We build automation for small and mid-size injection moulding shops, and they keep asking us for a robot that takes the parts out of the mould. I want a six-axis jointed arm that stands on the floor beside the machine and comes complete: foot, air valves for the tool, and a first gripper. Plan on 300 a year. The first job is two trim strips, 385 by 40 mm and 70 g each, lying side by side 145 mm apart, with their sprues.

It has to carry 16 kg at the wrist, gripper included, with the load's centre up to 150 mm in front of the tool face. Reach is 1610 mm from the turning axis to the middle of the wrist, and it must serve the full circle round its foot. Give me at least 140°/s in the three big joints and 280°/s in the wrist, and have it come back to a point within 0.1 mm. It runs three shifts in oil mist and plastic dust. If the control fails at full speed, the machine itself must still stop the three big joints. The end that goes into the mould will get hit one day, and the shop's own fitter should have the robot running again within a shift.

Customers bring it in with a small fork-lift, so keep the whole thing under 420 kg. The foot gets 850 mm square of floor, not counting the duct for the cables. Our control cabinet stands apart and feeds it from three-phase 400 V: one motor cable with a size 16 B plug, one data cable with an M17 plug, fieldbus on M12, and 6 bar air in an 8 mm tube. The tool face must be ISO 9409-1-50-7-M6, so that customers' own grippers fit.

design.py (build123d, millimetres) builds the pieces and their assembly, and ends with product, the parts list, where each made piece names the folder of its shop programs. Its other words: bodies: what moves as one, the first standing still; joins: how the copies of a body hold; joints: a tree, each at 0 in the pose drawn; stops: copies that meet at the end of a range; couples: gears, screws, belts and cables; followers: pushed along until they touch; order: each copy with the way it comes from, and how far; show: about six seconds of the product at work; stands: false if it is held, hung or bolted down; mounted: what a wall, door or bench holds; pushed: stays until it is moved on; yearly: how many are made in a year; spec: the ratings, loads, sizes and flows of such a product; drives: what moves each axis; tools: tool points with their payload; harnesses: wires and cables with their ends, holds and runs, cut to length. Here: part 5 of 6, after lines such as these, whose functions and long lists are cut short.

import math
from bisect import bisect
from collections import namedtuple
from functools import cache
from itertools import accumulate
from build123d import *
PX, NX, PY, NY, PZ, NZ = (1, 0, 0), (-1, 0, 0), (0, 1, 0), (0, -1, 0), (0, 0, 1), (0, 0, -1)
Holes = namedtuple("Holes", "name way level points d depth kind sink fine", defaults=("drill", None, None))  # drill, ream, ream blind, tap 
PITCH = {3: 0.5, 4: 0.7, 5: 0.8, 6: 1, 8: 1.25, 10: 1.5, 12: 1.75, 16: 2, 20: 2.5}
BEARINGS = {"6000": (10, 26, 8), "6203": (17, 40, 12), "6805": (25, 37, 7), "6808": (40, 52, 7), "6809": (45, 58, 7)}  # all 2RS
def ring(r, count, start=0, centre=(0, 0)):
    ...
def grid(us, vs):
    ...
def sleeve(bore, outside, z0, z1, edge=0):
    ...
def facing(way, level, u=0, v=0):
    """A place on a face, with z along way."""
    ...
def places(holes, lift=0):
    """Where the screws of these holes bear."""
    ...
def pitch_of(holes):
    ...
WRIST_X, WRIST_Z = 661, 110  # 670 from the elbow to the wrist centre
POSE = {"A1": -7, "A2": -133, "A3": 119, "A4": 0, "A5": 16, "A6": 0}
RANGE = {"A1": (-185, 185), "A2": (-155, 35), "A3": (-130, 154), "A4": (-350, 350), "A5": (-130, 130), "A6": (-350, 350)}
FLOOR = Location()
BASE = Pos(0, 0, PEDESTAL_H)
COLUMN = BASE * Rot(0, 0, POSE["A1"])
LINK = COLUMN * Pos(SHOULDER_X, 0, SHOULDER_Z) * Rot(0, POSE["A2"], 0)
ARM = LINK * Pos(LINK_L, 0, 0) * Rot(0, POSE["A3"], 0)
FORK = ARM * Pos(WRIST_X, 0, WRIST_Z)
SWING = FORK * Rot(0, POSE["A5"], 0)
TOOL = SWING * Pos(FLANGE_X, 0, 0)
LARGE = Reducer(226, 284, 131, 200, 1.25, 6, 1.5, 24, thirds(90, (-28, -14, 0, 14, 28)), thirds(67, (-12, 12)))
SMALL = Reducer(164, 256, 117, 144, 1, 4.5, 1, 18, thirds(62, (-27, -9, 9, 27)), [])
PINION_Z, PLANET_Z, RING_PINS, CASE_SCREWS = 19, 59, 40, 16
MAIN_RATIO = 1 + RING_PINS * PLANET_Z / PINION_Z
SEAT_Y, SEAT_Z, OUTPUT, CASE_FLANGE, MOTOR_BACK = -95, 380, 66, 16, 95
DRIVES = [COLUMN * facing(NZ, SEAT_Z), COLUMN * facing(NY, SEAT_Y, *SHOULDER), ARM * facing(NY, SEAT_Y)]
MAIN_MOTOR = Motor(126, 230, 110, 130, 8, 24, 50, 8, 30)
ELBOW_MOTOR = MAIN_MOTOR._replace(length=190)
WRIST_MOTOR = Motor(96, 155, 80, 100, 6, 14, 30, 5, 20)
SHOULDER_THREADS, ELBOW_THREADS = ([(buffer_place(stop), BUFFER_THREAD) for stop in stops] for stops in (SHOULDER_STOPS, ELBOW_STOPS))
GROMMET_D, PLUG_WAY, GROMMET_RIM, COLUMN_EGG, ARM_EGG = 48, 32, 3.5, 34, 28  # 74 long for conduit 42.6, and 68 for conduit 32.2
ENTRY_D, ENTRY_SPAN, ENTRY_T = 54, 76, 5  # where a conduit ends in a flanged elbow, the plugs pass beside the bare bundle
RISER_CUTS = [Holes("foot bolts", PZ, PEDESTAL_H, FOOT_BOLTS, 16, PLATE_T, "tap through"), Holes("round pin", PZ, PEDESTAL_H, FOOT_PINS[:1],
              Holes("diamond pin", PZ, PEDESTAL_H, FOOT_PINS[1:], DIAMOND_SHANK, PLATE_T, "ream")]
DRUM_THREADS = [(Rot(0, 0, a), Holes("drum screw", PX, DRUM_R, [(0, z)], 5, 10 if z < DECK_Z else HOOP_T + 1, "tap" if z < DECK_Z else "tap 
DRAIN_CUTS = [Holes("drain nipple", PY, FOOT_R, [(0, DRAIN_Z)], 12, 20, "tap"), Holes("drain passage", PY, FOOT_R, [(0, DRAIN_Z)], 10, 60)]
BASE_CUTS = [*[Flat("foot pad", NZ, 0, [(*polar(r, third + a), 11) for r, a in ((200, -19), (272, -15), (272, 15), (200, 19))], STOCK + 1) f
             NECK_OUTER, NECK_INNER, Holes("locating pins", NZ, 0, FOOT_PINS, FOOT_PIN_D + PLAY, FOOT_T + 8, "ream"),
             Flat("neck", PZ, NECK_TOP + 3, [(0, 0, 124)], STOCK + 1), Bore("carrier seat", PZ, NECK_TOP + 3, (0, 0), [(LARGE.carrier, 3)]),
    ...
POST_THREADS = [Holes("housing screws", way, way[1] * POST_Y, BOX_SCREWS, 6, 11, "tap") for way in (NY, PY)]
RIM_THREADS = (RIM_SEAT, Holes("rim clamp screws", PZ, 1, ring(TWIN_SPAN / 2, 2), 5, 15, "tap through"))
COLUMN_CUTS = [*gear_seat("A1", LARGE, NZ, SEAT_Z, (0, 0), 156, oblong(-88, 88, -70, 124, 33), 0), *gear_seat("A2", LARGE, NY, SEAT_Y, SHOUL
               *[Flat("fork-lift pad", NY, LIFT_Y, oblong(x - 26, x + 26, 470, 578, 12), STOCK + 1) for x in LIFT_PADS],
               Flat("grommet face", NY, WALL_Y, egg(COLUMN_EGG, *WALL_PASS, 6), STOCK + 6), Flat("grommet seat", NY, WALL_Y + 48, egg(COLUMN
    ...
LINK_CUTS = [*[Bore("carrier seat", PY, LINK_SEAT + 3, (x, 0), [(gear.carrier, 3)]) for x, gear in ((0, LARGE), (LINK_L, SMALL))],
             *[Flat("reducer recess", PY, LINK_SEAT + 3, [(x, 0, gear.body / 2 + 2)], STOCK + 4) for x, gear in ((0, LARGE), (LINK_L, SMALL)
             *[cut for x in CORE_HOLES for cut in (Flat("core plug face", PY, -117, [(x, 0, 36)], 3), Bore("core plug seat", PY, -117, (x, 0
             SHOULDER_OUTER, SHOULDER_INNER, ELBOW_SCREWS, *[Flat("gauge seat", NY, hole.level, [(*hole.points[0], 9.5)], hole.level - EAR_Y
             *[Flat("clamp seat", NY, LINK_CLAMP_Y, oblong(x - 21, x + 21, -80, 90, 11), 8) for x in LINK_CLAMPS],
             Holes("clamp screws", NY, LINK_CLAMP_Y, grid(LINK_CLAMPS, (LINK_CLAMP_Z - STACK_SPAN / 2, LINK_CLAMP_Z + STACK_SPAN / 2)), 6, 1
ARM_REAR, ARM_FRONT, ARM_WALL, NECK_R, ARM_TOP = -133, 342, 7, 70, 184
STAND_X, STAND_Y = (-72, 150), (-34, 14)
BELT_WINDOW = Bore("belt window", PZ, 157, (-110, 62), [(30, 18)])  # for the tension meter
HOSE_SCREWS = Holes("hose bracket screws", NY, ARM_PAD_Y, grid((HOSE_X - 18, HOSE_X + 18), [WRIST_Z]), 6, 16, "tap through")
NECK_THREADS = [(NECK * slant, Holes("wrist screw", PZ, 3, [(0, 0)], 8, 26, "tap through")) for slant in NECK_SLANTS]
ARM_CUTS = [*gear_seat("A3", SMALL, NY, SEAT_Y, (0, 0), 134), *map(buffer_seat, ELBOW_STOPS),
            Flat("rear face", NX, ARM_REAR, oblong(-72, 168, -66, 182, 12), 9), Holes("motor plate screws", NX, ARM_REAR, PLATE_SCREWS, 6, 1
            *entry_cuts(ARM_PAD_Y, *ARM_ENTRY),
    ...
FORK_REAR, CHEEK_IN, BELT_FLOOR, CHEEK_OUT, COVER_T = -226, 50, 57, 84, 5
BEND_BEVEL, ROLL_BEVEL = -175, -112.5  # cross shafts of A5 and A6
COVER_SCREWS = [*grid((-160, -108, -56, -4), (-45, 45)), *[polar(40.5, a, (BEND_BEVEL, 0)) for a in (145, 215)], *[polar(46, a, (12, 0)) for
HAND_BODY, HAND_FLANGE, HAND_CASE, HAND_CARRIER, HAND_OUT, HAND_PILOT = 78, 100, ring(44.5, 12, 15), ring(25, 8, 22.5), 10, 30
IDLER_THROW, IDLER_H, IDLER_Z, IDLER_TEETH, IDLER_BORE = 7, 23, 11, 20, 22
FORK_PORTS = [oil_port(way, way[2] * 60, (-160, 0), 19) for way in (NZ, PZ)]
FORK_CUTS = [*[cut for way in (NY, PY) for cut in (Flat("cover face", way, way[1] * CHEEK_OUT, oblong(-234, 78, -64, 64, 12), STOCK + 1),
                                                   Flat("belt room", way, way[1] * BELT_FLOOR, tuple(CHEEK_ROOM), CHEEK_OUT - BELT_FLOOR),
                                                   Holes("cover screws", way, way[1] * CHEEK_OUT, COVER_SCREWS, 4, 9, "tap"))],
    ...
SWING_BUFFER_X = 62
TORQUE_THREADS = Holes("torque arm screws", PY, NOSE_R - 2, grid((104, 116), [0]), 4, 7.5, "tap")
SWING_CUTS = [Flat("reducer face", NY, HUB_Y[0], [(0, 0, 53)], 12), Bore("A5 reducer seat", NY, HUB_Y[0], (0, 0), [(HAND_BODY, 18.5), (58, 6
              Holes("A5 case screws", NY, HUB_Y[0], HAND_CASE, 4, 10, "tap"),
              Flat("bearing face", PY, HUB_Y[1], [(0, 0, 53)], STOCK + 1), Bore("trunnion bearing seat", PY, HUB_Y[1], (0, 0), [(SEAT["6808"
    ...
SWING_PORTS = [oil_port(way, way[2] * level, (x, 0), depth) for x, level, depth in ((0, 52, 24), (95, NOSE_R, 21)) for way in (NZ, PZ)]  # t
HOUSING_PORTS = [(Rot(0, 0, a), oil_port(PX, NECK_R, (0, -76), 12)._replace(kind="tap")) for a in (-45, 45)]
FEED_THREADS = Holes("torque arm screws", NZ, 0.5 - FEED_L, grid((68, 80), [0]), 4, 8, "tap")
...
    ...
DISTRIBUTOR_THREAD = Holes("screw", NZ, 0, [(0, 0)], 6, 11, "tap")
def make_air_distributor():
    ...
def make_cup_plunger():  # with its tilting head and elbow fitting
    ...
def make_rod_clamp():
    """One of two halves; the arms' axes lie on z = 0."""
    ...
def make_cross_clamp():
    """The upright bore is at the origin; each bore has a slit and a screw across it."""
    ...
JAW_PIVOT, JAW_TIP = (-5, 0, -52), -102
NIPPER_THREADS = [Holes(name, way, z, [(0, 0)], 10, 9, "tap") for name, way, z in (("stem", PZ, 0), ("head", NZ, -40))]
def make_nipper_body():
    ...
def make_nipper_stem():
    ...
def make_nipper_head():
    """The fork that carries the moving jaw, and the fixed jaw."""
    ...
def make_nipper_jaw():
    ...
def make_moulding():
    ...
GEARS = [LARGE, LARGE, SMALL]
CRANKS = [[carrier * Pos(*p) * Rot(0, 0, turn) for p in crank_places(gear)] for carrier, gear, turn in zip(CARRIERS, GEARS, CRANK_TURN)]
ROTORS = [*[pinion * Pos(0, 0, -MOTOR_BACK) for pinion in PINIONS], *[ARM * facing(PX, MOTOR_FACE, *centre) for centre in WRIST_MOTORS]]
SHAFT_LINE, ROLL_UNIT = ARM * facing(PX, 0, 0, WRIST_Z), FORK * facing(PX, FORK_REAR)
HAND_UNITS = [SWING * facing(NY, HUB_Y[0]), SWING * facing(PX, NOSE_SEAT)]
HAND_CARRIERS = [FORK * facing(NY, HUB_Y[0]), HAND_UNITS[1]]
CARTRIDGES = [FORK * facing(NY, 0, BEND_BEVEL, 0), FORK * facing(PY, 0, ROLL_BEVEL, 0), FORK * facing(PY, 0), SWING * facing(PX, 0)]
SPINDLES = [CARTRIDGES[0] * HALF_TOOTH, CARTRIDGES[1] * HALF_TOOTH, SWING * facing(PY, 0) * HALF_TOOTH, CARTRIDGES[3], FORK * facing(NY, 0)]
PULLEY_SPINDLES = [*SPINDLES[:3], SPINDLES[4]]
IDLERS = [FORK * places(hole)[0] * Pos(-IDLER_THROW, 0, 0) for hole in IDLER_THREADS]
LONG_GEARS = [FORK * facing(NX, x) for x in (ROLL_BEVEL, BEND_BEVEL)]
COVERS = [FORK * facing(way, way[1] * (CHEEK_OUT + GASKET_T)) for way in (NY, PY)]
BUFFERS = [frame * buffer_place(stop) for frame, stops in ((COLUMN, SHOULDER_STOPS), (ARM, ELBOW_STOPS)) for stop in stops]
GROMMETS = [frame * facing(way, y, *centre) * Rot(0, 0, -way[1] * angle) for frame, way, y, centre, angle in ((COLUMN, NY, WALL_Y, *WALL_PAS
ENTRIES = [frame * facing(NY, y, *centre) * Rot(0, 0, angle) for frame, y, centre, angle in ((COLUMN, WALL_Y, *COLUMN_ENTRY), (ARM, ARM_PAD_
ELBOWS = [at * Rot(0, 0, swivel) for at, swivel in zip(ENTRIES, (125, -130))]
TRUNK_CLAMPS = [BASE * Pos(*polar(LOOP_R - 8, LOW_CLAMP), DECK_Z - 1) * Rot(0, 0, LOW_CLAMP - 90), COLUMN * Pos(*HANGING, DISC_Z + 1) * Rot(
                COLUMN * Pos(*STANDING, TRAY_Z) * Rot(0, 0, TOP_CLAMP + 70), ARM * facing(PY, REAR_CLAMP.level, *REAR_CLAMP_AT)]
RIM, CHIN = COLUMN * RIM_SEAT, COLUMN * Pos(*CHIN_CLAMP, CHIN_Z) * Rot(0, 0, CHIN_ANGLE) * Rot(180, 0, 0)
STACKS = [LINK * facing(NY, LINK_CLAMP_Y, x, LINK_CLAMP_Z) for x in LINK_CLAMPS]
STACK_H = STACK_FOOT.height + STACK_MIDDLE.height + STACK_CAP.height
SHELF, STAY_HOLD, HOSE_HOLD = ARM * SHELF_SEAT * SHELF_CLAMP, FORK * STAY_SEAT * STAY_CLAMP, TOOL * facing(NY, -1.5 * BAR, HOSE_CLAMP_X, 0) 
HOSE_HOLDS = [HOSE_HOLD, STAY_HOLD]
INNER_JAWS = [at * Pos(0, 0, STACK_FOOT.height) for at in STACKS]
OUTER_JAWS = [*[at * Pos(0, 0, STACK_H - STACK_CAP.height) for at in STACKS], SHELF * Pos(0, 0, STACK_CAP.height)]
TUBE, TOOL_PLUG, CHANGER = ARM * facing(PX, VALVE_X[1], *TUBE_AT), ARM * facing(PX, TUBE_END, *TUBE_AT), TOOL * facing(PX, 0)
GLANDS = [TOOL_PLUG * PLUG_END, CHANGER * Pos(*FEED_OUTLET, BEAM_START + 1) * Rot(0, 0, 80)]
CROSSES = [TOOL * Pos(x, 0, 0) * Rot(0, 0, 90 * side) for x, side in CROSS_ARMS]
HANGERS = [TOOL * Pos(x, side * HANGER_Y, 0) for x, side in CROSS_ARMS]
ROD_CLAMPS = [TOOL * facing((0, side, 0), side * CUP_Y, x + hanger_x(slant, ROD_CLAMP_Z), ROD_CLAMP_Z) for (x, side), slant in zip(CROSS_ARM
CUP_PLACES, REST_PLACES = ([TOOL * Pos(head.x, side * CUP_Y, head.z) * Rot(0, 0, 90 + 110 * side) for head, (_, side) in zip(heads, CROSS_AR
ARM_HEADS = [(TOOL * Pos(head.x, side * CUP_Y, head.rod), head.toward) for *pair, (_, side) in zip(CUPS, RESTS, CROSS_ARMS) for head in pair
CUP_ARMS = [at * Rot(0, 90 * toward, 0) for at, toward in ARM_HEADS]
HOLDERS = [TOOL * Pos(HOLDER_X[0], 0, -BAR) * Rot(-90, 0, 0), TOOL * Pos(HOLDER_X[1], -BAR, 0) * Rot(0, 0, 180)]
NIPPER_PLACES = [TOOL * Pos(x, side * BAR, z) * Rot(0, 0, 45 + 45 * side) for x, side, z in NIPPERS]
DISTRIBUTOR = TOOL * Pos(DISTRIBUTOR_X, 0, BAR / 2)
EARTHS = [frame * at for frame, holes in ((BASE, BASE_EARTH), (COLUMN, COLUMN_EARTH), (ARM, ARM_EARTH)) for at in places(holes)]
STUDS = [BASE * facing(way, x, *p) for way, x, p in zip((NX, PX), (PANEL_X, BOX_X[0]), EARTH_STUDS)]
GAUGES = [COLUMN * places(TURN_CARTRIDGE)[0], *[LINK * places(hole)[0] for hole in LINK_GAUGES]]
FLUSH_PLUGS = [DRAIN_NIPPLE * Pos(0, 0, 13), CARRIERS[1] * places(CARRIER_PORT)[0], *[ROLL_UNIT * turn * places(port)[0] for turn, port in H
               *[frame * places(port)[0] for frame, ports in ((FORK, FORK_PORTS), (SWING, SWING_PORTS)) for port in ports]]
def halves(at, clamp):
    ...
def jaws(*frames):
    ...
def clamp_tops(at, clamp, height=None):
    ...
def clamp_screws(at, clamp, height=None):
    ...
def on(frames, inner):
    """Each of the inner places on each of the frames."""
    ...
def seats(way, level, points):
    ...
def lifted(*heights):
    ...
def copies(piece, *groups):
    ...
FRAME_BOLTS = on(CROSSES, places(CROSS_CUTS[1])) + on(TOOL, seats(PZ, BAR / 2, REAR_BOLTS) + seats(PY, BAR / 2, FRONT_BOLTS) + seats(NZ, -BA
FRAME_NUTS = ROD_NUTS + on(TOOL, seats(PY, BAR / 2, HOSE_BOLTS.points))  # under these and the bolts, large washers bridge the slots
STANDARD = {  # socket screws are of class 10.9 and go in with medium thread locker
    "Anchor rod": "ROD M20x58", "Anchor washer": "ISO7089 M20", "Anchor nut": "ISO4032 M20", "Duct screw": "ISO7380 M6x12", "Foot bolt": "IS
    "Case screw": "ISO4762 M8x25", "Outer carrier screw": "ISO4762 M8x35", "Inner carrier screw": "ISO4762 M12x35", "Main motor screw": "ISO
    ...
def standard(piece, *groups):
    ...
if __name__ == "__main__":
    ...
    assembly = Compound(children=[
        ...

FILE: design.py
        SPINDLES[4] * make_shaft(BEND_SHAFT),  # A5 input shaft-1
        *copies(make_mitre_gear(10, SMALL_KEY), SPINDLES[:4], LONG_GEARS[:1]),  # Mitre gear
        *copies(make_ring(10.1, 14, 1), on([*SPINDLES[:4], LONG_GEARS[0]], lifted(MITRE_BACK)), on(LONG_GEARS[0], lifted(39))),  # Mesh shim
        LONG_GEARS[1] * make_mitre_gear(17, FLAT_KEY),  # Hollow mitre gear-1
        *copies(make_ring(17.1, 24, 1), on(LONG_GEARS[1], lifted(MITRE_BACK, 43))),  # Hollow mesh shim
        *standard("Mitre gear screw", on([*SPINDLES[:4], LONG_GEARS[0]], facing(NX, -11, 0, MITRE_SCREW))),  # Mitre gear screw
        *standard("Hollow mitre gear screw", on(LONG_GEARS[1], facing(NX, -MITRE_HUB, 0, MITRE_SCREW))),  # Hollow mitre gear screw
        *copies(make_pulley(CHEEK_PULLEY), PULLEY_SPINDLES),  # Wrist pulley
        *copies(make_pulley_rim(CHEEK_TEETH, 4), on(PULLEY_SPINDLES, lifted(CHEEK_PULLEY.hub[1]))),  # Wrist pulley rim
        *standard("Rim screw", on(PULLEY_SPINDLES, lifted(CHEEK_PULLEY.hub[1] + RIM_T))),  # Rim screw
        CARTRIDGES[0] * Pos(0, 0, CHEEK_BELT_Y) * make_belt(CHEEK_TEETH, -BEND_BEVEL, CHEEK_BELT_W, True),  # A5 wrist belt-1
        CARTRIDGES[1] * Pos(0, 0, CHEEK_BELT_Y) * make_belt(CHEEK_TEETH, -ROLL_BEVEL, CHEEK_BELT_W, True),  # A6 wrist belt-1
        *copies(make_turned(sleeve(0, IDLER_BORE, 0, IDLER_H, 0.3), [IDLER_HOLE]), IDLERS),  # Idler eccentric
        *copies(make_turned(sleeve(IDLER_BORE + 0.06, 2 * pulley_r(IDLER_TEETH), 6.8, IDLER_H - 0.3, 0.3)), IDLERS),  # Idler roller
        *standard("Idler screw", on(IDLERS, places(IDLER_HOLE))),  # Idler screw
        *copies(make_cover_gasket(), COVERS),  # Cover gasket
        *copies(make_wrist_cover(), COVERS),  # Wrist cover
        *copies(make_turned(cap_profile(30, 35, 3)), on(COVERS, Pos(*OIL_CAP, COVER_T - 1.5)), on(ARM, facing(PZ, BELT_WINDOW.level, *BELT_WINDOW.centre))),  # Cover cap
        *standard("Cover screw", on(COVERS[0], places(COVER_HOLES)), on(FORK, seats(PY, STAY_Y - COVER_HOLES.sink[1], [p for p in COVER_SCREWS if p not in STAY_SCREWS]))),  # Cover screw
        SWING * make_swing_body(),  # Swing body-1
        *copies(make_turned(SWING_BUFFER_PROFILE), on(SWING, [facing(way, way[2] * 46, SWING_BUFFER_X, 0) for way in (NZ, PZ)])),  # Swing buffer
        HAND_UNITS[0] * make_turned(HAND_CASE_PROFILE, [HAND_HOLES]),  # A5 reducer case-1
        HAND_CARRIERS[0] * make_turned(HAND_CARRIER_PROFILE, [HAND_THREADS]),  # A5 reducer carrier-1
        HAND_CARRIERS[0] * make_reducer_input(10.03, 21.94, -17, 6, SMALL_KEY),  # A5 reducer input-1

        HAND_UNITS[1] * make_turned(HAND_CASE_PROFILE, [HAND_HOLES]),  # A6 reducer case-1
        HAND_CARRIERS[1] * make_turned(HAND_CARRIER_PROFILE, [HAND_THREADS]),  # A6 reducer carrier-1
        HAND_CARRIERS[1] * make_reducer_input(10, 21.94, -17, 6, SMALL_KEY),  # A6 reducer input-1
        *standard("Hand case screw", on(HAND_UNITS, places(HAND_HOLES))),  # Hand case screw
        *standard("A5 carrier screw", on(SPINDLES[4], places(BUSH_HOLES))),  # A5 carrier screw
        SPINDLES[4] * make_turned(BUSH_PROFILE, [BUSH_HOLES]),  # Centring bush-1
        HAND_UNITS[1] * Pos(0, 0, HAND_OUT) * make_turned(FLANGE_PROFILE, FLANGE_CUTS),  # Tool flange-1
        *standard("Flange screw", on(HAND_UNITS[1], places(FLANGE_SCREWS, HAND_OUT))),  # Flange screw
        GROMMETS[0] * make_grommet(COLUMN_EGG, SUPPLY_D),  # Column grommet-1
        GROMMETS[1] * make_grommet(ARM_EGG, REAR_D),  # Arm grommet-1
        *copies(make_conduit_flange(), ENTRIES),  # Conduit flange
        *copies(make_conduit_elbow(), ELBOWS),  # Conduit elbow
        *standard("Conduit flange screw", on(ENTRIES, seats(PZ, ENTRY_T, ring(ENTRY_SPAN / 2, 2)))),  # Conduit flange screw
        INNER_JAWS[0] * make_jaw(CONDUIT_D, False, JAW_SLANT),  # Lower slanted insert-1
        INNER_JAWS[0] * Rot(0, 180, 0) * make_jaw(CONDUIT_D, False, -JAW_SLANT),  # Upper slanted insert-1
        *copies(make_jaw(CONDUIT_D, True), jaws(INNER_JAWS[1])),  # Small gliding insert
        *copies(make_jaw(SUPPLY_D, False), jaws(*OUTER_JAWS[::2])),  # Large gripping insert
        *copies(make_jaw(SUPPLY_D, True), jaws(OUTER_JAWS[1])),  # Large gliding insert
        *copies(make_ring(6.4, 12, STACK_CAP.sunk), on(SHELF, seats(PZ, 0, STACK_CAP.screws))),  # Shelf spacer
        *copies(make_clamp(TRUNK_CLAMP), *[halves(at, TRUNK_CLAMP) for at in TRUNK_CLAMPS]),  # Trunk clamp half
        *standard("Trunk clamp screw", *[clamp_screws(at, TRUNK_CLAMP) for at in TRUNK_CLAMPS]),  # Trunk clamp screw
        *copies(make_clamp(RIM_TWIN), halves(RIM, RIM_TWIN)),  # Rim clamp half
        *standard("Rim clamp screw", clamp_screws(RIM, RIM_TWIN)),  # Rim clamp screw
        *copies(make_clamp(CHIN_TWIN), halves(CHIN, CHIN_TWIN)),  # Shoulder clamp half
        *standard("Shoulder clamp screw", clamp_screws(CHIN, CHIN_TWIN)),  # Shoulder clamp screw
        *copies(make_clamp(STACK_FOOT), STACKS),  # Clamp foot
        *copies(make_clamp(STACK_MIDDLE), on(STACKS, lifted(STACK_FOOT.height))),  # Clamp middle
        *copies(make_clamp(STACK_CAP), on(STACKS, Pos(0, 0, STACK_H) * Rot(0, 180, 0)), halves(SHELF, STACK_CAP)),  # Clamp cap
        *standard("Stack screw", *[clamp_screws(at, STACK_CAP, STACK_H) for at in STACKS]),  # Stack screw
        *standard("Shelf screw", clamp_screws(SHELF, STACK_CAP)),  # Shelf screw
        *standard("Clamp washer", *[clamp_tops(at, HOSE_CLAMP) for at in HOSE_HOLDS], clamp_tops(SHELF, STACK_CAP), *[clamp_tops(at, STACK_CAP, STACK_H) for at in STACKS]),  # Clamp washer
        ARM * SHELF_SEAT * make_hose_bracket(),  # Hose bracket-1
        *standard("Clamp nut", *[on(at, seats(NZ, -SHELF_T, clamp.screws)) for at, clamp in ((SHELF, STACK_CAP), (STAY_HOLD, HOSE_CLAMP))]),  # Clamp nut
        *standard("Bracket screw", on(ARM, places(HOSE_SCREWS, SHELF_T))),  # Bracket screw
        *copies(make_valve_stand(), [ARM * Pos(x, 0, 0) for x in STAND_X]),  # Valve stand
        *standard("Stand screw", on(ARM, seats(PZ, ARM_TOP + STAND_T, grid(STAND_X, STAND_Y)))),  # Stand screw
        ARM * make_valve_plate(),  # Valve plate-1
        *standard("Valve plate screw", on(ARM, places(VALVE_PLATE_CUTS[0]))),  # Valve plate screw
        *standard("Valve plate nut", on(ARM, seats(NZ, VALVE_Z[0] - STAND_T, STAND_TOPS))),  # Valve plate nut
        ARM * make_valve_rear_wall(),  # Valve rear wall-1
        ARM * make_valve_front_wall(),  # Valve front wall-1
        *standard("Wall screw", on(ARM, seats(NZ, VALVE_Z[0], END_SCREWS))),  # Wall screw
        ARM * make_valve_hood(),  # Valve hood-1
        *standard("Valve box screw", on(ARM, seats(NY, VALVE_Y[0], HOOD_SCREWS) + seats(PY, VALVE_Y[1], HOOD_SCREWS))),  # Valve box screw
        *standard("Valve screw", on(ARM, seats(PZ, VALVE_FLOOR + 3, UNIT_SCREWS))),  # Valve screw
        ARM * Pos(0, 0, VALVE_FLOOR) * make_valve_unit(-50, 36, VALVE_PORTS[0], UNIT_SCREWS[:2], 1),  # Bus module-1
        ARM * Pos(0, 0, VALVE_FLOOR) * make_valve_unit(36, 116, VALVE_PORTS[1], UNIT_SCREWS[2:], 6),  # Valve terminal-1
        TUBE * make_turned(TUBE_PROFILE, [TUBE_HOLES]),  # Socket tube-1
        *standard("Tube screw", on(TUBE, places(TUBE_HOLES))),  # Tube screw
        TOOL_PLUG * make_tool_socket(),  # Tool socket-1
        TOOL_PLUG * make_tool_plug(),  # Tool plug-1
        GLANDS[0] * make_elbow_gland(GLAND_BENDS[0]),  # Tool plug gland-1
        CHANGER * make_feed_rotor(),  # Feed-through rotor-1
        CHANGER * make_feed_stator(),  # Feed-through stator-1
        GLANDS[1] * make_elbow_gland(GLAND_BENDS[1]),  # Feed-through plug-1
        SWING * make_torque_arm(),  # Torque arm-1
        *standard("Torque arm screw", on(SWING, places(TORQUE_THREADS, TORQUE_ARM_T)), on(CHANGER, places(FEED_THREADS, TORQUE_ARM_T))),  # Torque arm screw
        CHANGER * make_turned(MASTER_PROFILE, [*MASTER_CUTS, KNOB_THREAD]),  # Master plate-1
        CHANGER * places(KNOB_THREAD)[0] * make_turned(KNOB_PROFILE),  # Plate knob-1
        *standard("Tool dowel", on(CHANGER, Pos(*TOOL_PIN, -8))),  # Tool dowel
        *standard("Master screw", on(CHANGER, places(MASTER_HOLES))),  # Master screw
        CHANGER * Pos(0, 0, CHANGER_T) * make_turned(TOOL_PLATE_PROFILE, TOOL_PLATE_CUTS),  # Tool plate-1
        CHANGER * Pos(*LOCK_PIN) * make_turned(LOCK_PIN_PROFILE),  # Locking pin-1
        *standard("Tool plate screw", on(CHANGER, seats(PZ, BEAM_START, CHANGER_SCREWS))),  # Tool plate screw
        FORK * STAY_SEAT * make_hose_stay(),  # Hose stay-1
        *copies(make_ring(4.3, 8, COVER_HOLES.sink[1]), on(FORK, seats(NY, STAY_Y, STAY_SCREWS))),  # Stay spacer
        *standard("Stay screw", on(FORK, seats(PY, STAY_Y + SHELF_T, STAY_SCREWS))),  # Stay screw
        *standard("Stay clamp screw", clamp_screws(STAY_HOLD, HOSE_CLAMP)),  # Stay clamp screw
        TOOL * make_profile(BEAM_START, BEAM_END, BEAM_CUTS),  # Gripper beam-1
        *standard("Beam screw", on(CHANGER * Pos(0, 0, CHANGER_T), places(BEAM_SCREW))),  # Beam screw
        TOOL * Pos(0, -BAR, 0) * make_profile(BEAM_START, BRACE_END, BRACE_CUTS),  # Gripper brace-1
        *copies(make_corner_bracket(), on([TOOL, TOOL * Rot(180, 0, 0)], Pos(BEAM_START, 0, BAR / 2))),  # Corner bracket
        *standard("Corner screw", on(CHANGER, seats(PZ, BEAM_START + 4, TOOL_PLATE_CUTS[2].points))),  # Corner screw
        *standard("Corner bolt", on(TOOL, facing(PZ, BAR / 2 + 4, BEAM_START + BRACKET_HOLE, 0))),  # Corner bolt
        *standard("Corner nut", on(TOOL, facing(NZ, -BAR / 2 - 4, BEAM_START + BRACKET_HOLE, 0))),  # Corner nut
        *copies(make_profile(BAR / 2, BAR / 2 + CROSS_L, CROSS_CUTS), CROSSES),  # Cross arm
        *copies(make_ring(8.4, 24, 2), on(CROSSES, facing(NX, -BAR / 2))),  # Cross arm washer
        *standard("Cross arm screw", on(CROSSES, facing(NX, -BAR / 2 - 2))),  # Cross arm screw
        *copies(make_end_cap(), on(CROSSES, facing(PX, BAR / 2 + CROSS_L))),  # End cap
        *copies(make_hanger(SLANTS[0]), HANGERS[:2]),  # Rear hanger
        *copies(make_hanger(SLANTS[2]), HANGERS[2:]),  # Front hanger
        *copies(make_rod_clamp(), jaws(*ROD_CLAMPS)),  # Rod clamp half
        *standard("Rod clamp screw", on(ROD_CLAMPS, lifted(ROD_GAP + ROD_CLAMP[2]))),  # Rod clamp screw
        *copies(make_turned(cup_arm_profile(ARM_LENGTHS[0]), CUP_ARM_CUTS), CUP_ARMS[:4]),  # Cup arm
        *copies(make_turned(cup_arm_profile(ARM_LENGTHS[1]), CUP_ARM_CUTS), CUP_ARMS[4:]),  # Short cup arm
        *standard("Head lock nut", [at * facing(NZ, -ARM_HEAD) for at, _ in ARM_HEADS]),  # Head lock nut
        *copies(make_turned(REST_PROFILES[0]), REST_PLACES[:2], REST_PLACES[3:]),  # Rest pin
        REST_PLACES[2] * make_turned(REST_PROFILES[1]),  # Rest pad-1
        *copies(make_cup_plunger(), CUP_PLACES),  # Cup plunger
        *copies(make_turned(CUP_PROFILE), CUP_PLACES),  # Suction cup
        *copies(make_nipper_holder(), HOLDERS),  # Nipper holder
        *standard("Holder set screw", on(HOLDERS, facing(PY, 13))),  # Holder set screw
        *copies(make_nipper_body(), NIPPER_PLACES),  # Sprue gripper body
        *copies(make_nipper_stem(), NIPPER_PLACES),  # Sprue gripper stem
        *copies(make_nipper_head(), NIPPER_PLACES),  # Sprue gripper head
        HOLDERS[0] * Pos(0, 0, -BAR / 2) * make_ring(0, ROD_D, 2 * BAR, 1),  # Holder rod-1
        TOOL * Pos(NIPPERS[0][0], BAR, -BAR) * make_cross_clamp(),  # Cross clamp-1
        DISTRIBUTOR * make_air_distributor(),  # Air distributor-1
        *copies(make_nipper_jaw(), NIPPER_PLACES),  # Sprue gripper jaw
        TOOL * Pos(0, 0, BAR / 2) * make_vacuum_ejector(),  # Vacuum ejector-1
        *copies(make_ring(6.4, 18, 1.6), FRAME_BOLTS, FRAME_NUTS),  # Frame washer
        *standard("Frame nut", on(FRAME_NUTS, lifted(1.6))),  # Frame nut
        *standard("Frame bolt", on(FRAME_BOLTS, lifted(1.6))),  # Frame bolt
        *copies(make_clamp(HOSE_CLAMP), *[halves(at, HOSE_CLAMP) for at in HOSE_HOLDS]),  # Hose clamp half
        *standard("Hose clamp bolt", clamp_screws(HOSE_HOLD, HOSE_CLAMP)),  # Hose clamp bolt
        *copies(make_moulding(), [TOOL * Pos(305, -CUP_Y, -127.4) * Rot(0, -4, 0), TOOL * Pos(305, CUP_Y, CUPS[1].z) * Rot(0, 0, 180)]),  # Moulding
    ])


# ---- The product
WHITE, BLACK_PAINT = "#f2f2ee paint", "#141416 paint"
MADE = {
    ("mild steel S235", WHITE): ["Floor plate", "Riser wall", "Riser top", "Cable guard"],
    ("ductile iron", WHITE): ["Base frame"],
    ("aluminium A356", WHITE): ["Column", "Link arm", "Arm housing", "Wrist housing", "Wrist fork", "Swing body"],
    ("aluminium 6061-T6", WHITE): ["Motor plate", "Wrist cover"],
    ("aluminium 5052-H32", WHITE): ["Hand cover"],
    ("steel DC01", BLACK_PAINT): ["Near drum half", "Far drum half", "Connector housing", "Housing side", "Connector panel"],
    ("mild steel S235", BLACK_PAINT): ["Drum hoop", "Box roof", "Roof post"],
    ("ductile iron", BLACK_PAINT): ["Stop rail"],
    ("aluminium A356", BLACK_PAINT): ["Board box"],
    ("aluminium 5052-H32", BLACK_PAINT): ["Board lid", "Valve hood"],
    ("galvanised steel DX51D", "zinc steel"): ["Duct floor", "Duct cover", "Duct bend"],
    ("mild steel S235", "zinc steel"): ["Hose bracket", "Hose stay", "Nut strip"],
    ("stainless steel 304", "stainless steel"): ["Valve stand", "Torque arm", "Motor pulley rim", "Wrist pulley rim", "Locking pin"],
    ("free-cutting steel 11SMnPb30", "zinc steel"): ["Gauge cartridge"],
    ("steel C45", "steel"): ["Outer drive shaft", "Middle drive shaft", "Inner drive shaft", "Cross shaft", "A5 input shaft", "A6 input shaft", "Bearing cartridge", "Bearing spacer", "Centring bush",
                             "A4 pulley spacer", "A5 pulley spacer"],
    ("alloy steel 42CrMo4", "blackened steel"): ["Tool flange", "Stop lug", "Rail bush"],
    ("steel C45", "blackened steel"): ["Stop dog"],
    ("case-hardening steel 16MnCr5", "steel"): ["Large input pinion", "Small input pinion"],
    ("aluminium 6061-T6", "aluminium"): ["A4 motor pulley", "A5 motor pulley", "A4 shaft pulley", "A5 shaft pulley", "Wrist pulley", "Pinion sleeve", "Valve plate", "Valve rear wall", "Valve front wall",
                                         "Socket tube", "Master plate", "Tool plate", "Rear hanger", "Front hanger", "Cup arm", "Short cup arm", "Nipper holder"],
    ("aluminium 6063-T6", "aluminium"): ["Gripper beam", "Gripper brace", "Cross arm"],
    ("PA6", "black plastic"): ["Trunk clamp half", "Rim clamp half", "Shoulder clamp half", "Clamp foot", "Clamp middle", "Clamp cap", "Hose clamp half"],
    ("PP", "black plastic"): ["Cable guide"],
    ("rubber NBR", "black rubber"): ["Cover gasket", "Lid gasket", "Hand gasket", "Column grommet", "Arm grommet"],
    ("FR4", "green plastic"): ["Resolver board"],
}
pieces = {name: {"folder": name.lower().replace(" ", "_"), "material": material, "finish": finish} for (material, finish), names in MADE.items() for name in names}
pieces.update({name: {"bought": size} for name, size in STANDARD.items()})
pieces.update({f"Bearing {number} {side} ring": {"bought": f"BEARING {number}"} for number in BEARINGS for side in ("inner", "outer")})
pieces.update({"Cartridge O-ring": {"bought": "ORING 36x2"}, "Pilot O-ring": {"bought": "ORING 26x1.5"}})
for name in ("Outer carrier screw", "Inner carrier screw", "Case screw", "Hoop screw", "Housing screw", "Lid screw", "Cover screw", "Motor plate screw", "Guard screw", "Bracket screw", "Stand screw",
             "Tool plate screw", "Frame bolt", "Cross arm screw", "Foot bolt", "Conduit flange screw", "Hose clamp bolt"):
    pieces[name]["finish"] = "zinc steel"
pieces["Rail screw"]["finish"] = "blackened steel"


def buy(unit, parts):
    """parts: piece -> (finish, material, grams)"""
    for name, (finish, material, grams) in parts.items():
        pieces[name] = {"bought": unit, "finish": finish, "material": material, "grams": grams}


def threads(cuts):
    found = []
    for cut in cuts:
        slant, cut = cut if len(cut) == 2 else (FLOOR, cut)
        if isinstance(cut, Holes) and cut.kind.startswith("tap"):
            found += [{"male": False, "d": cut.d, "pitch": pitch_of(cut), "from": point(slant * at), "to": point(slant * at, 0, 0, -cut.depth)} for at in places(cut)]
    return found


def thread(d, z0, z1, male=True, pitch=None):
    return {"male": male, "d": d, "pitch": pitch or PITCH[d], "from": [0, 0, z0], "to": [0, 0, z1]}


def point(frame, x=0, y=0, z=0):
    return [round(v, 4) for v in (frame * Pos(x, y, z)).position]


def heading(frame, way=PZ):
    return [round(v, 7) for v in (frame * Pos(way)).position - frame.position]


STEEL, RUBBER, ALLOY = ("steel", "steel"), ("black rubber", "rubber NBR"), ("aluminium", "aluminium")
for size, gear, unit, grams in (("Large", LARGE, "1080 Nm", (5200, 7000, 550, 1600, 450, 40)), ("Small", SMALL, "490 Nm", (4000, 3300, 320, 780, 300, 30))):
    buy(f"two-stage cycloidal reducer with angular contact main bearings, ratio 125, {unit}", {
        f"{size} reducer case": (WHITE, "steel", grams[0]), f"{size} reducer carrier": (*STEEL, grams[1]), f"{size} crankshaft": (*STEEL, grams[2]),
        f"{size} cycloid disc": (*STEEL, grams[3]), f"{size} main bearing": (*STEEL, grams[4]), f"{size} output seal": (*RUBBER, grams[5])})
    pieces[f"{size} O-ring"] = {"bought": f"ORING {gear.body + 5}x3"}
for size, unit, grams in (("Main", "2.3 kW, 11 Nm, 7.3 A", (2700, 4300, 2800, 200, 1100, 150, 60)), ("Elbow", "1.5 kW, 6 Nm, 4.5 A", (2200, 2600, 1800, 200, 900, 150, 60)),
                          ("Wrist", "0.7 kW, 1.6 Nm, 2.3 A", (1100, 950, 650, 70, 450, 150, 35))):
    buy(f"AC servo motor 400 V, {unit}, with 24 V holding brake, resolver and temperature sensor", {
        f"{size} motor housing": (BLACK_PAINT, "aluminium", grams[0]), f"{size} motor stator": ("copper", "steel", grams[1]), f"{size} motor rotor": (*STEEL, grams[2]),
        f"{size} motor bearing": (*STEEL, grams[3]), f"{size} motor brake": (*STEEL, grams[4]), f"{size} motor resolver": ("copper", "steel", grams[5]), f"{size} motor socket": (BLACK_PAINT, "zinc", grams[6])})
pieces["Wrist motor straight socket"] = dict(pieces["Wrist motor socket"])
buy("hollow cycloidal reducer with crossed roller bearing, output seal and a seal seat in its input, ratio 75, 122 Nm", {"A4 reducer case": (*STEEL, 1600), "A4 reducer carrier": (*STEEL, 1900), "A4 reducer input": (*STEEL, 260)})
for axis, ratio in HAND_RATIOS.items():
    buy(f"flat cycloidal reducer with crossed roller bearing and output seal, ratio {ratio}, 78 Nm", {f"{axis} reducer {part}": (*STEEL, grams) for part, grams in (("case", 430), ("carrier", 600), ("input", 55))})
buy("toothed tension roller HTD 5M, 20 teeth, 16 wide, on an eccentric, throw 7, for M5", {"Idler eccentric": (*STEEL, 60), "Idler roller": (*ALLOY, 14)})
buy("thin-section ball bearing 6808-2RS, 40 x 52 x 7", {"Bearing 6808 outer ring": (*STEEL, 22), "Bearing 6808 inner ring": (*STEEL, 11)})
buy("thin-section ball bearing 6809-2RS, 45 x 58 x 7", {"Bearing 6809 outer ring": (*STEEL, 26), "Bearing 6809 inner ring": (*STEEL, 14)})
buy("valve terminal with six 5/2 valves and fieldbus module, 24 V 10 W, 6 bar",
    {"Valve terminal": (*ALLOY, 650), "Bus module": ("#8d9296 plastic", "PA6", 320)})
buy("heavy-duty connector pair with air and signal modules, locking levers and 45 degree conduit gland",
    {"Tool socket": ("#c4c6c8 paint", "aluminium", 220), "Tool plug": ("#8e9093 paint", "aluminium", 260), "Tool plug gland": ("black plastic", "PA6", 25)})
buy("through-bore rotary feed-through with slip ring, bore 63, 2 air passages 6 bar, 4 rings 24 V 1 A, with inlet leads and outlet plug",
    {"Feed-through rotor": (*STEEL, 300), "Feed-through stator": (BLACK_PAINT, "aluminium", 170), "Feed-through plug": ("black plastic", "PA6", 25)})
buy("two-shell conduit elbow 45 degrees on a swivel flange, for conduit 34.8", {"Conduit flange": ("black plastic", "PA6", 12), "Conduit elbow": ("black plastic", "PA6", 35)})
for kind, d, grams in (("Lower slanted", CONDUIT_D, 18), ("Upper slanted", CONDUIT_D, 18), ("Small gliding", CONDUIT_D, 7), ("Large gripping", SUPPLY_D, 22), ("Large gliding", SUPPLY_D, 8)):
    buy(f"{kind.lower()} half shell for conduit {d} in a clamp of {JAW_SEATS[d]}", {f"{kind} insert": ("black plastic", "PA6", grams)})
buy("sprue gripper with pneumatic cylinder, bore 16, spring return, 6 bar",
    {"Sprue gripper body": ("#2b2c2e paint", "aluminium", 40), "Sprue gripper stem": (*ALLOY, 22), "Sprue gripper head": (*ALLOY, 20), "Sprue gripper jaw": (*ALLOY, 10)})
for name, unit, looks in (
        ("Input seal", "radial shaft seal 40 x 62 x 7, NBR", (*RUBBER, 22)), ("A4 shaft seal", "radial shaft seal 25 x 47 x 7, NBR", (*RUBBER, 14)),
        ("Middle shaft seal", "radial shaft seal 18 x 30 x 7, NBR", (*RUBBER, 6)), ("Inner shaft seal", "radial shaft seal 10 x 14 x 3, NBR", (*RUBBER, 0.5)),
        ("Outer shaft seal", "radial shaft seal 18 x 30 x 7, FKM", ("black rubber", "rubber FKM", 7)),  # 8 m/s when A4 and A5 run against each other
        ("Spindle seal", "radial shaft seal 12 x 22 x 4, NBR", (*RUBBER, 2.5)), ("Trunnion seal", "radial shaft seal 40 x 48 x 4, NBR", (*RUBBER, 4)),
        ("Mitre gear", "hardened and ground mitre gear, module 1.5, 24 teeth, bore 10", (*STEEL, 70)), ("Hollow mitre gear", "hardened and ground mitre gear, module 1.5, 24 teeth, bore 17", (*STEEL, 52)),
        ("Mesh shim", "shim washer 10 x 14 x 1", (*STEEL, 0.6)), ("Hollow mesh shim", "shim washer DIN 988 17 x 24 x 1", (*STEEL, 1.7)),
        ("Small key", "parallel key DIN 6885 A 3 x 3 x 10", (*STEEL, 0.7)), ("Flat key", "parallel key DIN 6885-3 A 5 x 3 x 12", (*STEEL, 1.3)),
        ("Pulley key", "parallel key DIN 6885 A 3 x 3 x 16", (*STEEL, 1.1)), ("Diamond pin", "diamond locating pin, head 12 x 22, shank 8 x 18, hardened and ground", (*STEEL, 20)),
        ("Rear belt", "toothed belt HTD 360-5M-9", ("black rubber", "rubber CR", 13)), ("A5 wrist belt", "toothed belt HTD 475-5M-15", ("black rubber", "rubber CR", 28)),
        ("A6 wrist belt", "toothed belt HTD 350-5M-15", ("black rubber", "rubber CR", 21)), ("Shaft coupling", "keyed sleeve coupling, bores 14 and 10", (*STEEL, 90)),
        ("Stop buffer", "emergency stop buffer 38 x 30 x 40, polyurethane 70 Shore D on a 4 mm steel plate, for M8", ("black rubber", "TPU", 75)),
        ("Dog screw", "shoulder screw ISO 7379 12 x 16, M10", ("blackened steel", "steel", 38)), ("Pinion seal washer", "bonded seal washer 8.7 x 14 x 1", (*STEEL, 0.6)),
        ("Flush oil plug", "taper screw plug DIN 906 M10x1", (*STEEL, 4)), ("Gauge cap", "push-on protective cap 12", ("#8d9296 plastic", "TPE", 1)),
        ("Drain fitting", "push-in fitting M10x1 for tube 8", ("chrome", "brass", 22)), ("Drain nipple", "bulkhead nipple M12 for tube 8, tapped M10x1", ("zinc steel", "steel", 40)),
        ("Box gland", "EMC cable gland M12x1.5, IP68", ("chrome", "brass", 14)),
        ("Shaft steady", "PTFE shrink sleeve for 11, 40 long", ("white plastic", "PTFE", 1)), ("Blanking plug", "flush blanking plug 6", ("white plastic", "TPE", 0.1)),
        ("Frame washer", "large washer ISO 7093 6.4 x 18 x 1.6", ("zinc steel", "steel", 2.8)), ("Cross arm washer", "large washer ISO 7093 8.4 x 24 x 2", ("zinc steel", "steel", 6.2)),
        ("Swing buffer", "buffer 19 x 4.5 with M4 stud", (BLACK_PAINT, "steel", 4)),
        ("Core plug", "sealing plug 62", ("white plastic", "TPE", 8)), ("Cover cap", "sealing plug 30", ("white plastic", "TPE", 2)),
        ("Motor cable socket", "heavy-duty panel socket for rear mounting, size 16 B, 40 pins, 500 V 16 A, closed back with six EMC glands, IP65", ("#8e9093 paint", "aluminium", 420)), ("Data socket", "M17 panel socket, 8 pins, with sealed back, IP65", ("chrome", "brass", 40)),
        ("Fieldbus socket", "M12 panel socket for rear mounting, 5 pins, with sealed back, IP65", ("chrome", "brass", 30)), ("Air bulkhead", "push-in bulkhead fitting for tube 8", ("chrome", "brass", 35)),
        ("Board post", "hexagon spacer M3 x 30, male and female", ("brass", "brass", 6)), ("Oil plug", "magnetic screw plug M10 with bonded seal", (*STEEL, 7)),
        ("Plate knob", "knob 16 with M5 dog-point stud", ("black plastic", "steel", 12)), ("Earth lock washer", "serrated lock washer DIN 6798 A 6.4", ("zinc steel", "steel", 0.4)),
        ("Duct anchor", "floor anchor M8 with spacer head, tapped M6", ("zinc steel", "steel", 60)),
        ("Corner bracket", "die-cast corner bracket for profile 30", (*ALLOY, 32)), ("End cap", "end cap for profile 30 x 30", ("#2b2c2e plastic", "PA6", 4)),
        ("Rod clamp half", "half of a twin clamp for gripper arms 14", (*ALLOY, 22)), ("Cross clamp", "slit cross clamp 14 x 14, with its two screws", (*ALLOY, 55)),
        ("Holder rod", "gripper rod 14 x 60", (*ALLOY, 25)), ("Rest pin", "workpiece rest M10 x 104", (*ALLOY, 18)), ("Rest pad", "workpiece rest M10 x 68 with pad 28", (*ALLOY, 21)),
        ("Air distributor", "distributor block with three push-in ports for tube 4", (*ALLOY, 50)), ("Shelf spacer", "spacer sleeve 6.4 x 12 x 24", ("black plastic", "PA6", 2)),
        ("Stay spacer", "spacer washer 4.3 x 8 x 2", ("zinc steel", "steel", 0.6)),
        ("Cup plunger", "level compensator M10 with tilting head and elbow fitting, for suction cups", (*ALLOY, 45)), ("Suction cup", "bellows suction cup 40", ("#12468f plastic", "silicone", 6)),
        ("Vacuum ejector", "vacuum ejector with silencer, four ports and vacuum switch 24 V", (*ALLOY, 140)), ("Moulding", "moulded trim strip, the workpiece", ("#0a76b4 plastic", "PP", 70))):
    buy(unit, {name: looks})
pieces["Moulding"]["prop"] = True

for name, cuts in {"Riser top": RISER_CUTS, "Stop rail": RAIL_CUTS, "Base frame": BASE_CUTS + POST_THREADS + DRAIN_CUTS + DRUM_THREADS[:6], "Column": [*COLUMN_CUTS, RIM_THREADS, *SHOULDER_THREADS], "Link arm": LINK_CUTS,
                   "Arm housing": ARM_CUTS + NECK_THREADS + ELBOW_THREADS, "Wrist housing": HOUSING_PORTS, "Wrist fork": FORK_CUTS + FORK_PORTS, "Swing body": SWING_CUTS + SWING_PORTS, "Large reducer carrier": carrier_threads(LARGE),
                   "Small reducer carrier": carrier_threads(SMALL), "Main motor rotor": [shaft_thread(MAIN_MOTOR)], "Elbow motor rotor": [shaft_thread(ELBOW_MOTOR)],
                   "Wrist motor rotor": [shaft_thread(WRIST_MOTOR)], "A4 reducer case": [ROLL_THREADS], "A5 reducer carrier": [HAND_THREADS], "A6 reducer carrier": [HAND_THREADS],
                   "Mitre gear": [mitre_thread(10)], "Hollow mitre gear": [mitre_thread(17)], "Vacuum ejector": [EJECTOR_THREADS], "Air distributor": [DISTRIBUTOR_THREAD],
                   "Feed-through stator": [FEED_THREADS], "Shaft coupling": [COUPLING_THREAD], "Sprue gripper body": NIPPER_THREADS, "Motor cable socket": [SOCKET_THREADS]}.items():
    pieces[name]["threads"] = threads(cuts)
for name, listed in {"Gauge cartridge": [thread(8, -2, -10)], "Dog screw": [thread(10, 0, -16)], "Swing buffer": [thread(4, 0, -5)], "Plate knob": [thread(5, 0, -10)], "Oil plug": [thread(10, 0, -12)], "Cup plunger": [thread(10, 46, 76)],
                     "Rest pin": [thread(10, 68, 104)], "Rest pad": [thread(10, 32, 68)], "Sprue gripper stem": [thread(10, 0, -7)], "Sprue gripper head": [thread(10, -40, -33)],
                     "Flush oil plug": [thread(10, -1, -9, pitch=1)], "Drain fitting": [thread(10, 0, -8, pitch=1)], "Drain nipple": [thread(12, 0, -16), thread(10, 12, 2, False, 1)],
                     "Box gland": [thread(12, 0, -RDC_FLOOR, pitch=1.5)],
                     "Board post": [thread(3, 0, -4.5), thread(3, BOARD_RISE, BOARD_RISE - 8, False)], "Socket tube": [thread(32, TUBE_L + 3, TUBE_L + 13, pitch=1.5)],
                     "Tool socket": [thread(32, 0, 14, False, 1.5)], "Duct anchor": [thread(6, DUCT_H - DUCT_T, 28, False)],
                     "Fieldbus socket": [thread(16, -PANEL_T, 9, pitch=1.5)], **{n: [thread(16, 0, -14, pitch=1.5)] for n in ("Data socket", "Air bulkhead")}}.items():
    pieces[name]["threads"] = listed

bodies, joins, joints, couples = {"base": []}, [], [], []


def each(piece, count, group=0):
    """The names of one group of so many copies."""
    return [f"{piece}-{group * count + k + 1}" for k in range(count)]


def put(frame, way, travel, *pairs, **words):
    """A step of the order. pairs: a body, then the copies that move with it, and so on."""
    names = []
    for name, listed in zip(pairs[::2], pairs[1::2]):
        listed = [listed] if isinstance(listed, str) else listed
        bodies.setdefault(name, []).extend(listed)
        names += listed
    return {"put": names, **(words or {"from": heading(frame, way), "travel": travel})}


def bench(name, frame, way, travel, *steps):
    """A group that is built aside and then put in."""
    return [{"group": name, "steps": list(steps)}, {"put": [f"@{name}"], "from": heading(frame, way), "travel": travel}]


def join(how, holder, *held):
    joins.extend([name, holder, how] for name in held)


def hinge(name, carrier, moves, frame, way=PZ, **words):
    joints.append({"name": name, "type": "hinge", "on": carrier, "moves": moves, "at": point(frame), "axis": heading(frame, way), **words})


def couple(follows, drive, between, **words):
    couples.append({"follows": follows, "drive": drive, "between": between, **words})


LINKS = ["base", "column", "link arm", "arm", "fork", "swing body", "tool"]
for k, (name, frame, way) in enumerate((("A1", COLUMN * Pos(0, 0, SEAT_Z - 26), PZ), ("A2", LINK * Pos(0, SEAT_Y - 26, 0), PY), ("A3", ARM * Pos(0, SEAT_Y - 26, 0), PY),
                                        ("A4", ROLL_UNIT * Pos(0, 0, -30), PZ), ("A5", SWING, PY), ("A6", HAND_UNITS[1], PZ))):
    hinge(name, LINKS[k], LINKS[k + 1], frame, way, range=[limit - POSE[name] for limit in RANGE[name]])


def motor_parts(size, n):
    sockets = each(f"{size} motor socket", 2, n) if size != "Wrist" else each("Wrist motor socket", 2, n - 1) if n else each("Wrist motor straight socket", 2)
    return [*(f"{size} motor {part}-{n + 1}" for part in ("housing", "stator", "brake", "resolver")), *each(f"{size} motor bearing", 2, n), *sockets]


def main_reducer(k, housing, output):
    """Seal, O-ring and reducer go into their housing."""
    axis, (size, n), at = f"A{k + 1}", (("Large", 0), ("Large", 1), ("Small", 0))[k], DRIVES[k]
    case, carrier, cranks, discs = f"{size} reducer case-{n + 1}", f"{size} reducer carrier-{n + 1}", each(f"{size} crankshaft", 3, n), each(f"{size} cycloid disc", 2, n)
    moving, case_turns = [], LINKS[k + 1] == housing
    if case_turns:
        couple(f"{axis} disc 1", axis, [discs[0], case], ratio=RING_PINS, unit=True)
    for i, (crank, frame) in enumerate(zip(cranks, CRANKS[k]), 1):
        hinge(f"{axis} crank {i}", output, f"{axis} crank {i}", frame)
        couple(f"{axis} crank {i}", *((f"{axis} disc 1", [crank, discs[0]]) if case_turns else (axis, [crank, carrier])), ratio=-1 if case_turns else RING_PINS, unit=True)
        moving += [f"{axis} crank {i}", crank]
    for i, (disc, frame) in enumerate(zip(discs, [CRANKS[k][0] * Pos(side * GEARS[k].throw, 0, z) for side, z in ((1, 20.5), (-1, 32.5))]), 1):
        hinge(f"{axis} disc {i}", f"{axis} crank 1", f"{axis} disc {i}", frame, **({"range": [RING_PINS * (limit - POSE[axis]) for limit in RANGE[axis]]} if k == 0 else {}))
        if i == 2 or not case_turns:
            couple(f"{axis} disc {i}", f"{axis} crank 1", [disc, cranks[0]], ratio=-1, unit=True)
        moving += [f"{axis} disc {i}", disc]
    hinge(f"{axis} rotor", housing, f"{axis} rotor", ROTORS[k] * Pos(0, 0, -12))
    couple(f"{axis} rotor", f"{axis} crank 1", [f"{size} input pinion-{n + 1}", cranks[0]], ratio=-MAIN_RATIO / RING_PINS, planet=True)
    join("press", "Arm housing-1" if housing == "arm" else "Column-1", f"Input seal-{k + 1}")
    return [put(at, NZ, 300, housing, f"Input seal-{k + 1}"), put(at, PZ, 60, housing, f"{size} O-ring-{n + 1}"),
            put(at, PZ, 80, housing, [case, *each(f"{size} main bearing", 2, n), f"{size} output seal-{n + 1}"], output, carrier, *moving), put(at, PZ, 100, housing, each("Case screw", CASE_SCREWS, k))]


def main_motor(k, housing):
    (size, pinion, n), at, rotor = (("Main", "Large", 0), ("Main", "Large", 1), ("Elbow", "Small", 0))[k], DRIVES[k], f"A{k + 1} rotor"
    return [*bench(f"A{k + 1} motor", at, NZ, 400, put(at, PZ, 10, housing, motor_parts(size, n), rotor, f"{size} motor rotor-{n + 1}"),
                   put(at, PZ, 60, rotor, f"{pinion} input pinion-{n + 1}"), *stacked(at, PZ, 70, rotor, f"Pinion seal washer-{k + 1}", f"Pinion screw-{k + 1}")),
            put(at, NZ, 350, housing, each("Main motor screw", 4, k)),
            put(at, NZ, 0, housing, each("Oil plug", 2, k), path=[heading(at, move) for move in ((0, 0, -85), (95, 0, 0) if k else (0, -95, 0), (0, 0, -300))])]


def bearing(frame, way, travel, number, n, housing, seat, spindle, shaft):
    outer, inner = f"Bearing {number} outer ring-{n}", f"Bearing {number} inner ring-{n}"
    join("glue", seat, outer)  # retaining compound of medium strength
    join("press", shaft, inner)  # m5; the 6808 alone is a push fit and floats on its cartridge
    return put(frame, way, travel, housing, outer, spindle, inner)


def key(frame, spindle, shaft, name):
    join("press", shaft, name)  # a P9 seat, drawn at the key's size
    return put(frame, PX, 30, spindle, name)


def mitre_gear(frame, spindle, shaft, gear, shim, key_name):
    return [put(frame, NZ, 30, spindle, shim), key(frame, spindle, shaft, key_name), put(frame, NZ, 30, spindle, gear), put(frame, NX, 20, spindle, gear.replace("-", " screw-"))]


def seal(frame, way, travel, housing, seat, name):
    join("press", seat, name)
    return put(frame, way, travel, housing, name)


def cartridge(n, housing, spindle, shaft):
    at, seat = SPINDLES[n], f"Bearing cartridge-{n + 1}"
    return [*bench(spindle, at, PZ, 130, put(at, PZ, 10, housing, seat), *[put(at, NZ, 30, housing, name, in_place="opened") for name in each("Cartridge O-ring", 2)[n:n + 1]],
                   seal(at, PZ, 20, housing, seat, f"Spindle seal-{n + 1}"), bearing(at, NZ, 20, "6000", 2 * n + 1, housing, seat, spindle, shaft), put(at, PZ, 60, spindle, shaft),
                   bearing(at, PZ, 80, "6000", 2 * n + 2, housing, seat, spindle, shaft), *mitre_gear(at, spindle, shaft, f"Mitre gear-{n + 1}", f"Mesh shim-{n + 1}", f"Small key-{n + 1}"),
                   key(at, spindle, shaft, f"Pulley key-{n + 1}" if n < 3 else "Small key-5")),
            put(at, PZ, 100, housing, each("Cartridge screw", 4, n))]


def wrist_belt(belt, way, *pulleys):
    """The endless belt slides on to both pulleys before their rims close them."""
    return [*[put(FORK, way, 30, spindle, f"Wrist pulley-{n}") for n, spindle in pulleys], put(FORK, way, 30, "fork", belt),
            *[put(FORK, way, 30, spindle, f"{part}-{n}") for n, spindle in pulleys for part in ("Wrist pulley rim", "Rim screw")]]


def bond(n, name):
    return stacked(EARTHS[n], PZ, 20, name, f"Earth lock washer-{n + 7}", f"Bonding screw-{n + 1}")


def earth_stud(n):
    washers, nuts = each("Earth lock washer", 3, n), each("Earth nut", 2, n)
    return [*stacked(STUDS[n], NZ, 30, "base", washers[0], f"Earth screw-{n + 1}"), *stacked(STUDS[n], PZ, 30, "base", washers[1], nuts[0], washers[2], nuts[1])]


def plugged(name, *numbers):
    return [put(FLUSH_PLUGS[n - 1], PZ, 20, name, f"Flush oil plug-{n}") for n in numbers]


def gauge(n, name):
    join("press", f"Gauge cartridge-{n}", f"Gauge cap-{n}")
    return stacked(GAUGES[n - 1], PZ, 30, name, f"Gauge cartridge-{n}", f"Gauge cap-{n}")


def buffer(n, name):
    return stacked(BUFFERS[n - 1], PZ, 60, name, f"Stop buffer-{n}", f"Buffer screw-{n}")


def head_arm(n, stem, *tip):
    """A cup's plunger or a rest is screwed into its arm, and the arm is laid into the twin clamp."""
    return bench(f"head arm {n + 1}", ROD_CLAMPS[n // 2], PZ, 50, put(TOOL, NZ, 10, "tool", ARM_NAMES[n]),
                 *bench(f"head stem {n + 1}", TOOL, NZ, 50, *stacked(TOOL, NZ, 20, "tool", stem, *tip), put(TOOL, PZ, 50, "tool", f"Head lock nut-{n + 1}")))


def stacked(frame, way, travel, name, *layers):
    return [put(frame, way, travel, name, layer) for layer in layers]


# The in-line wrist couples its axes, and the controller turns the motors so: A4 by -75 A4; A5 by A4 - 75 A5; A6 by A4 + A5 + 41 A6.
# Each train below follows only the term of its own axis
for name, carrier, frame, way in (
        ("A4 shaft", "arm", ARM * Pos(ROLL_BEARINGS[1] + 3, 0, WRIST_Z), PX), ("A4 rotor", "arm", ROTORS[3] * Pos(0, 0, -12), PZ), ("A5 input", "fork", FORK * Pos(0, -35, 0), PY),
        ("A5 cross shaft", "fork", FORK * Pos(BEND_BEVEL, -45, 0), PY), ("A5 shaft", "fork", FORK * Pos(BEND_BEVEL - 37, 0, 0), PX), ("A5 rotor", "arm", ROTORS[4] * Pos(0, 0, -12), PZ),
        ("A6 input", "swing body", SWING * Pos(45, 0, 0), PX), ("A6 trunnion shaft", "swing body", SWING * Pos(0, 45, 0), PY), ("A6 cross shaft", "fork", FORK * Pos(ROLL_BEVEL, 45, 0), PY),
        ("A6 shaft", "fork", FORK * Pos(ROLL_BEVEL - 35, 0, 0), PX)):
    hinge(name, carrier, name, frame, way)
couple("A4 shaft", "A4", ["A4 reducer input-1", "A4 reducer carrier-1"], ratio=-75, unit=True)
couple("A4 rotor", "A4 shaft", ["A4 motor pulley-1", "A4 shaft pulley-1"], belt="Rear belt-1")
couple("A5 input", "A5", ["A5 reducer input-1", "A5 reducer case-1"], ratio=HAND_RATIOS["A5"] + 1, unit=True)
couple("A5 cross shaft", "A5 input", ["Wrist pulley-1", "Wrist pulley-4"], belt="A5 wrist belt-1")
couple("A5 shaft", "A5 cross shaft", ["Hollow mitre gear-1", "Mitre gear-1"], ratio=-1)
couple("A5 rotor", "A5 shaft", ["A5 motor pulley-1", "A5 shaft pulley-1"], belt="Rear belt-2")
couple("A6 input", "A6", ["A6 reducer input-1", "A6 reducer carrier-1"], ratio=-HAND_RATIOS["A6"], unit=True)
couple("A6 trunnion shaft", "A6 input", ["Mitre gear-3", "Mitre gear-4"], ratio=-1)
couple("A6 cross shaft", "A6 trunnion shaft", ["Wrist pulley-2", "Wrist pulley-3"], belt="A6 wrist belt-1")
couple("A6 shaft", "A6 cross shaft", ["Mitre gear-5", "Mitre gear-2"], ratio=1)
for n, at in enumerate(IDLERS, 1):
    hinge(f"idler {n}", "fork", f"idler {n}", at * Pos(0, 0, 15))
for n, at in enumerate(NIPPER_PLACES, 1):
    hinge(f"sprue jaw {n}", "tool", f"sprue jaw {n}", at * Pos(JAW_PIVOT), PY, range=[0, 20])
hinge("A1 stop", "base", "A1 stop", BASE * DOG_PIVOT * Pos(0, 0, DOG_SHOULDER[1] / 2), range=[0, 2 * DOG_SWING])

join("weld", "Floor plate-1", *each("Riser wall", 2))  # MAG fillet welds
join("weld", "Riser top-1", *each("Riser wall", 2))
BOX_NUTS = each("Box nut", 10)
for holder, nuts in (("Connector housing-1", BOX_NUTS[:7]), ("Housing side-1", BOX_NUTS[7:]), ("Hose bracket-1", each("Clamp nut", 2)), ("Hose stay-1", each("Clamp nut", 2, 1))):
    join("press", holder, *nuts)  # the sheet flows into their knurled shanks, which are drawn plain
join("rests", "Base frame-1", *each("Cable guide", 2))
join("press", "Riser top-1", "Foot pin-1", "Diamond pin-1")  # dowels are m6 in H7, drawn at size
join("press", "Base frame-1", *each("Guide pin", 4), *each("Rail bush", 2))
join("press", "Link arm-1", *each("Core plug", 2))
join("press", "Column-1", "Column grommet-1")
join("press", "Arm housing-1", "Cover cap-3", *each("Blanking plug", 6), *each("Motor plate dowel", 2))
join("press", "Hand cover-1", "Arm grommet-1")
for insert, holders in (("Lower slanted insert", ["Clamp foot-1"]), ("Upper slanted insert", ["Clamp middle-1"]), ("Small gliding insert", ("Clamp foot-2", "Clamp middle-2")),
                        ("Large gripping insert", ("Clamp middle-1", "Clamp cap-1", "Clamp cap-3", "Clamp cap-4")), ("Large gliding insert", ("Clamp middle-2", "Clamp cap-2"))):
    for n, holder in enumerate(holders, 1):
        join("clamp", holder, f"{insert}-{n}")
join("press", "Wrist fork-1", "Pinion sleeve-1")
join("glue", "Pinion sleeve-1", "Bearing spacer-1")  # the retaining compound seals it; flange sealant closes the faces of the wrist's reducers
join("press", "Wrist housing-1", "A4 shaft seal-1", "Wrist dowel-1")
join("press", "Outer drive shaft-1", "A4 reducer input-1")
join("press", "Inner drive shaft-1", "Shaft steady-1")  # the steady is shrunk on with hot air
join("press", "Tool plate-1", "Locking pin-1")
join("press", "A6 input shaft-1", "A6 reducer input-1")
join("press", "Tool flange-1", "Tool dowel-1")
for n in (1, 2):
    join("press", f"Wrist cover-{n}", f"Cover cap-{n}")
for n in (1, 2, 3, 4):
    join("press", f"Cross arm-{n}", f"End cap-{n}")
    join("press", f"Cup plunger-{n}", f"Suction cup-{n}")
ARM_NAMES, REST_NAMES = each("Cup arm", 4) + each("Short cup arm", 4), ("Rest pin-1", "Rest pin-2", "Rest pad-1", "Rest pin-3")
for n, arm in enumerate(ARM_NAMES):
    join("clamp", f"Rod clamp half-{n // 2 * 2 + 1}", arm)
join("clamp", "Cross clamp-1", "Holder rod-1", "Sprue gripper stem-1")

wrist = [
    put(FORK, PZ, 10, "fork", "Wrist fork-1"),
    *bench("pinion sleeve", FORK, NX, 130, put(FORK, NX, 10, "fork", "Pinion sleeve-1"),
           bearing(FORK, PX, 20, "6000", 9, "fork", "Pinion sleeve-1", "A6 shaft", "Inner drive shaft-1"),
           *bench("inner shaft", FORK, NX, 130, *stacked(FORK, PX, 40, "A6 shaft", "Inner drive shaft-1", "Mesh shim-6"), put(FORK, NX, 380, "A6 shaft", "Shaft steady-1")),
           *mitre_gear(LONG_GEARS[0], "A6 shaft", "Inner drive shaft-1", "Mitre gear-5", "Mesh shim-5", "Small key-8"),
           *bench("middle shaft", FORK, NX, 620, *stacked(FORK, PX, 40, "A5 shaft", "Middle drive shaft-1", "Hollow mesh shim-2"),
                  bearing(FORK, PX, 40, "6203", 1, "fork", "Pinion sleeve-1", "A5 shaft", "Middle drive shaft-1"),
                  *mitre_gear(LONG_GEARS[1], "A5 shaft", "Middle drive shaft-1", "Hollow mitre gear-1", "Hollow mesh shim-1", "Flat key-4")),
           seal(FORK, NX, 30, "A5 shaft", "Middle drive shaft-1", "Inner shaft seal-1"), put(FORK, NX, 600, "fork", "Bearing spacer-1"), seal(FORK, NX, 600, "fork", "Bearing spacer-1", "Middle shaft seal-1")),
    *bench("A4 reducer", FORK, NX, 600, put(FORK, NX, 10, "arm", "A4 reducer case-1", "fork", "A4 reducer carrier-1", "A4 shaft", "A4 reducer input-1"),
           *bench("outer shaft", FORK, NX, 90, put(FORK, NX, 10, "A4 shaft", "Outer drive shaft-1"), key(SHAFT_LINE, "A4 shaft", "Outer drive shaft-1", "Flat key-2")),
           seal(FORK, PX, 30, "A4 shaft", "A4 reducer input-1", "Outer shaft seal-1")),
    put(FORK, NX, 90, "fork", each("A4 carrier screw", 8)),
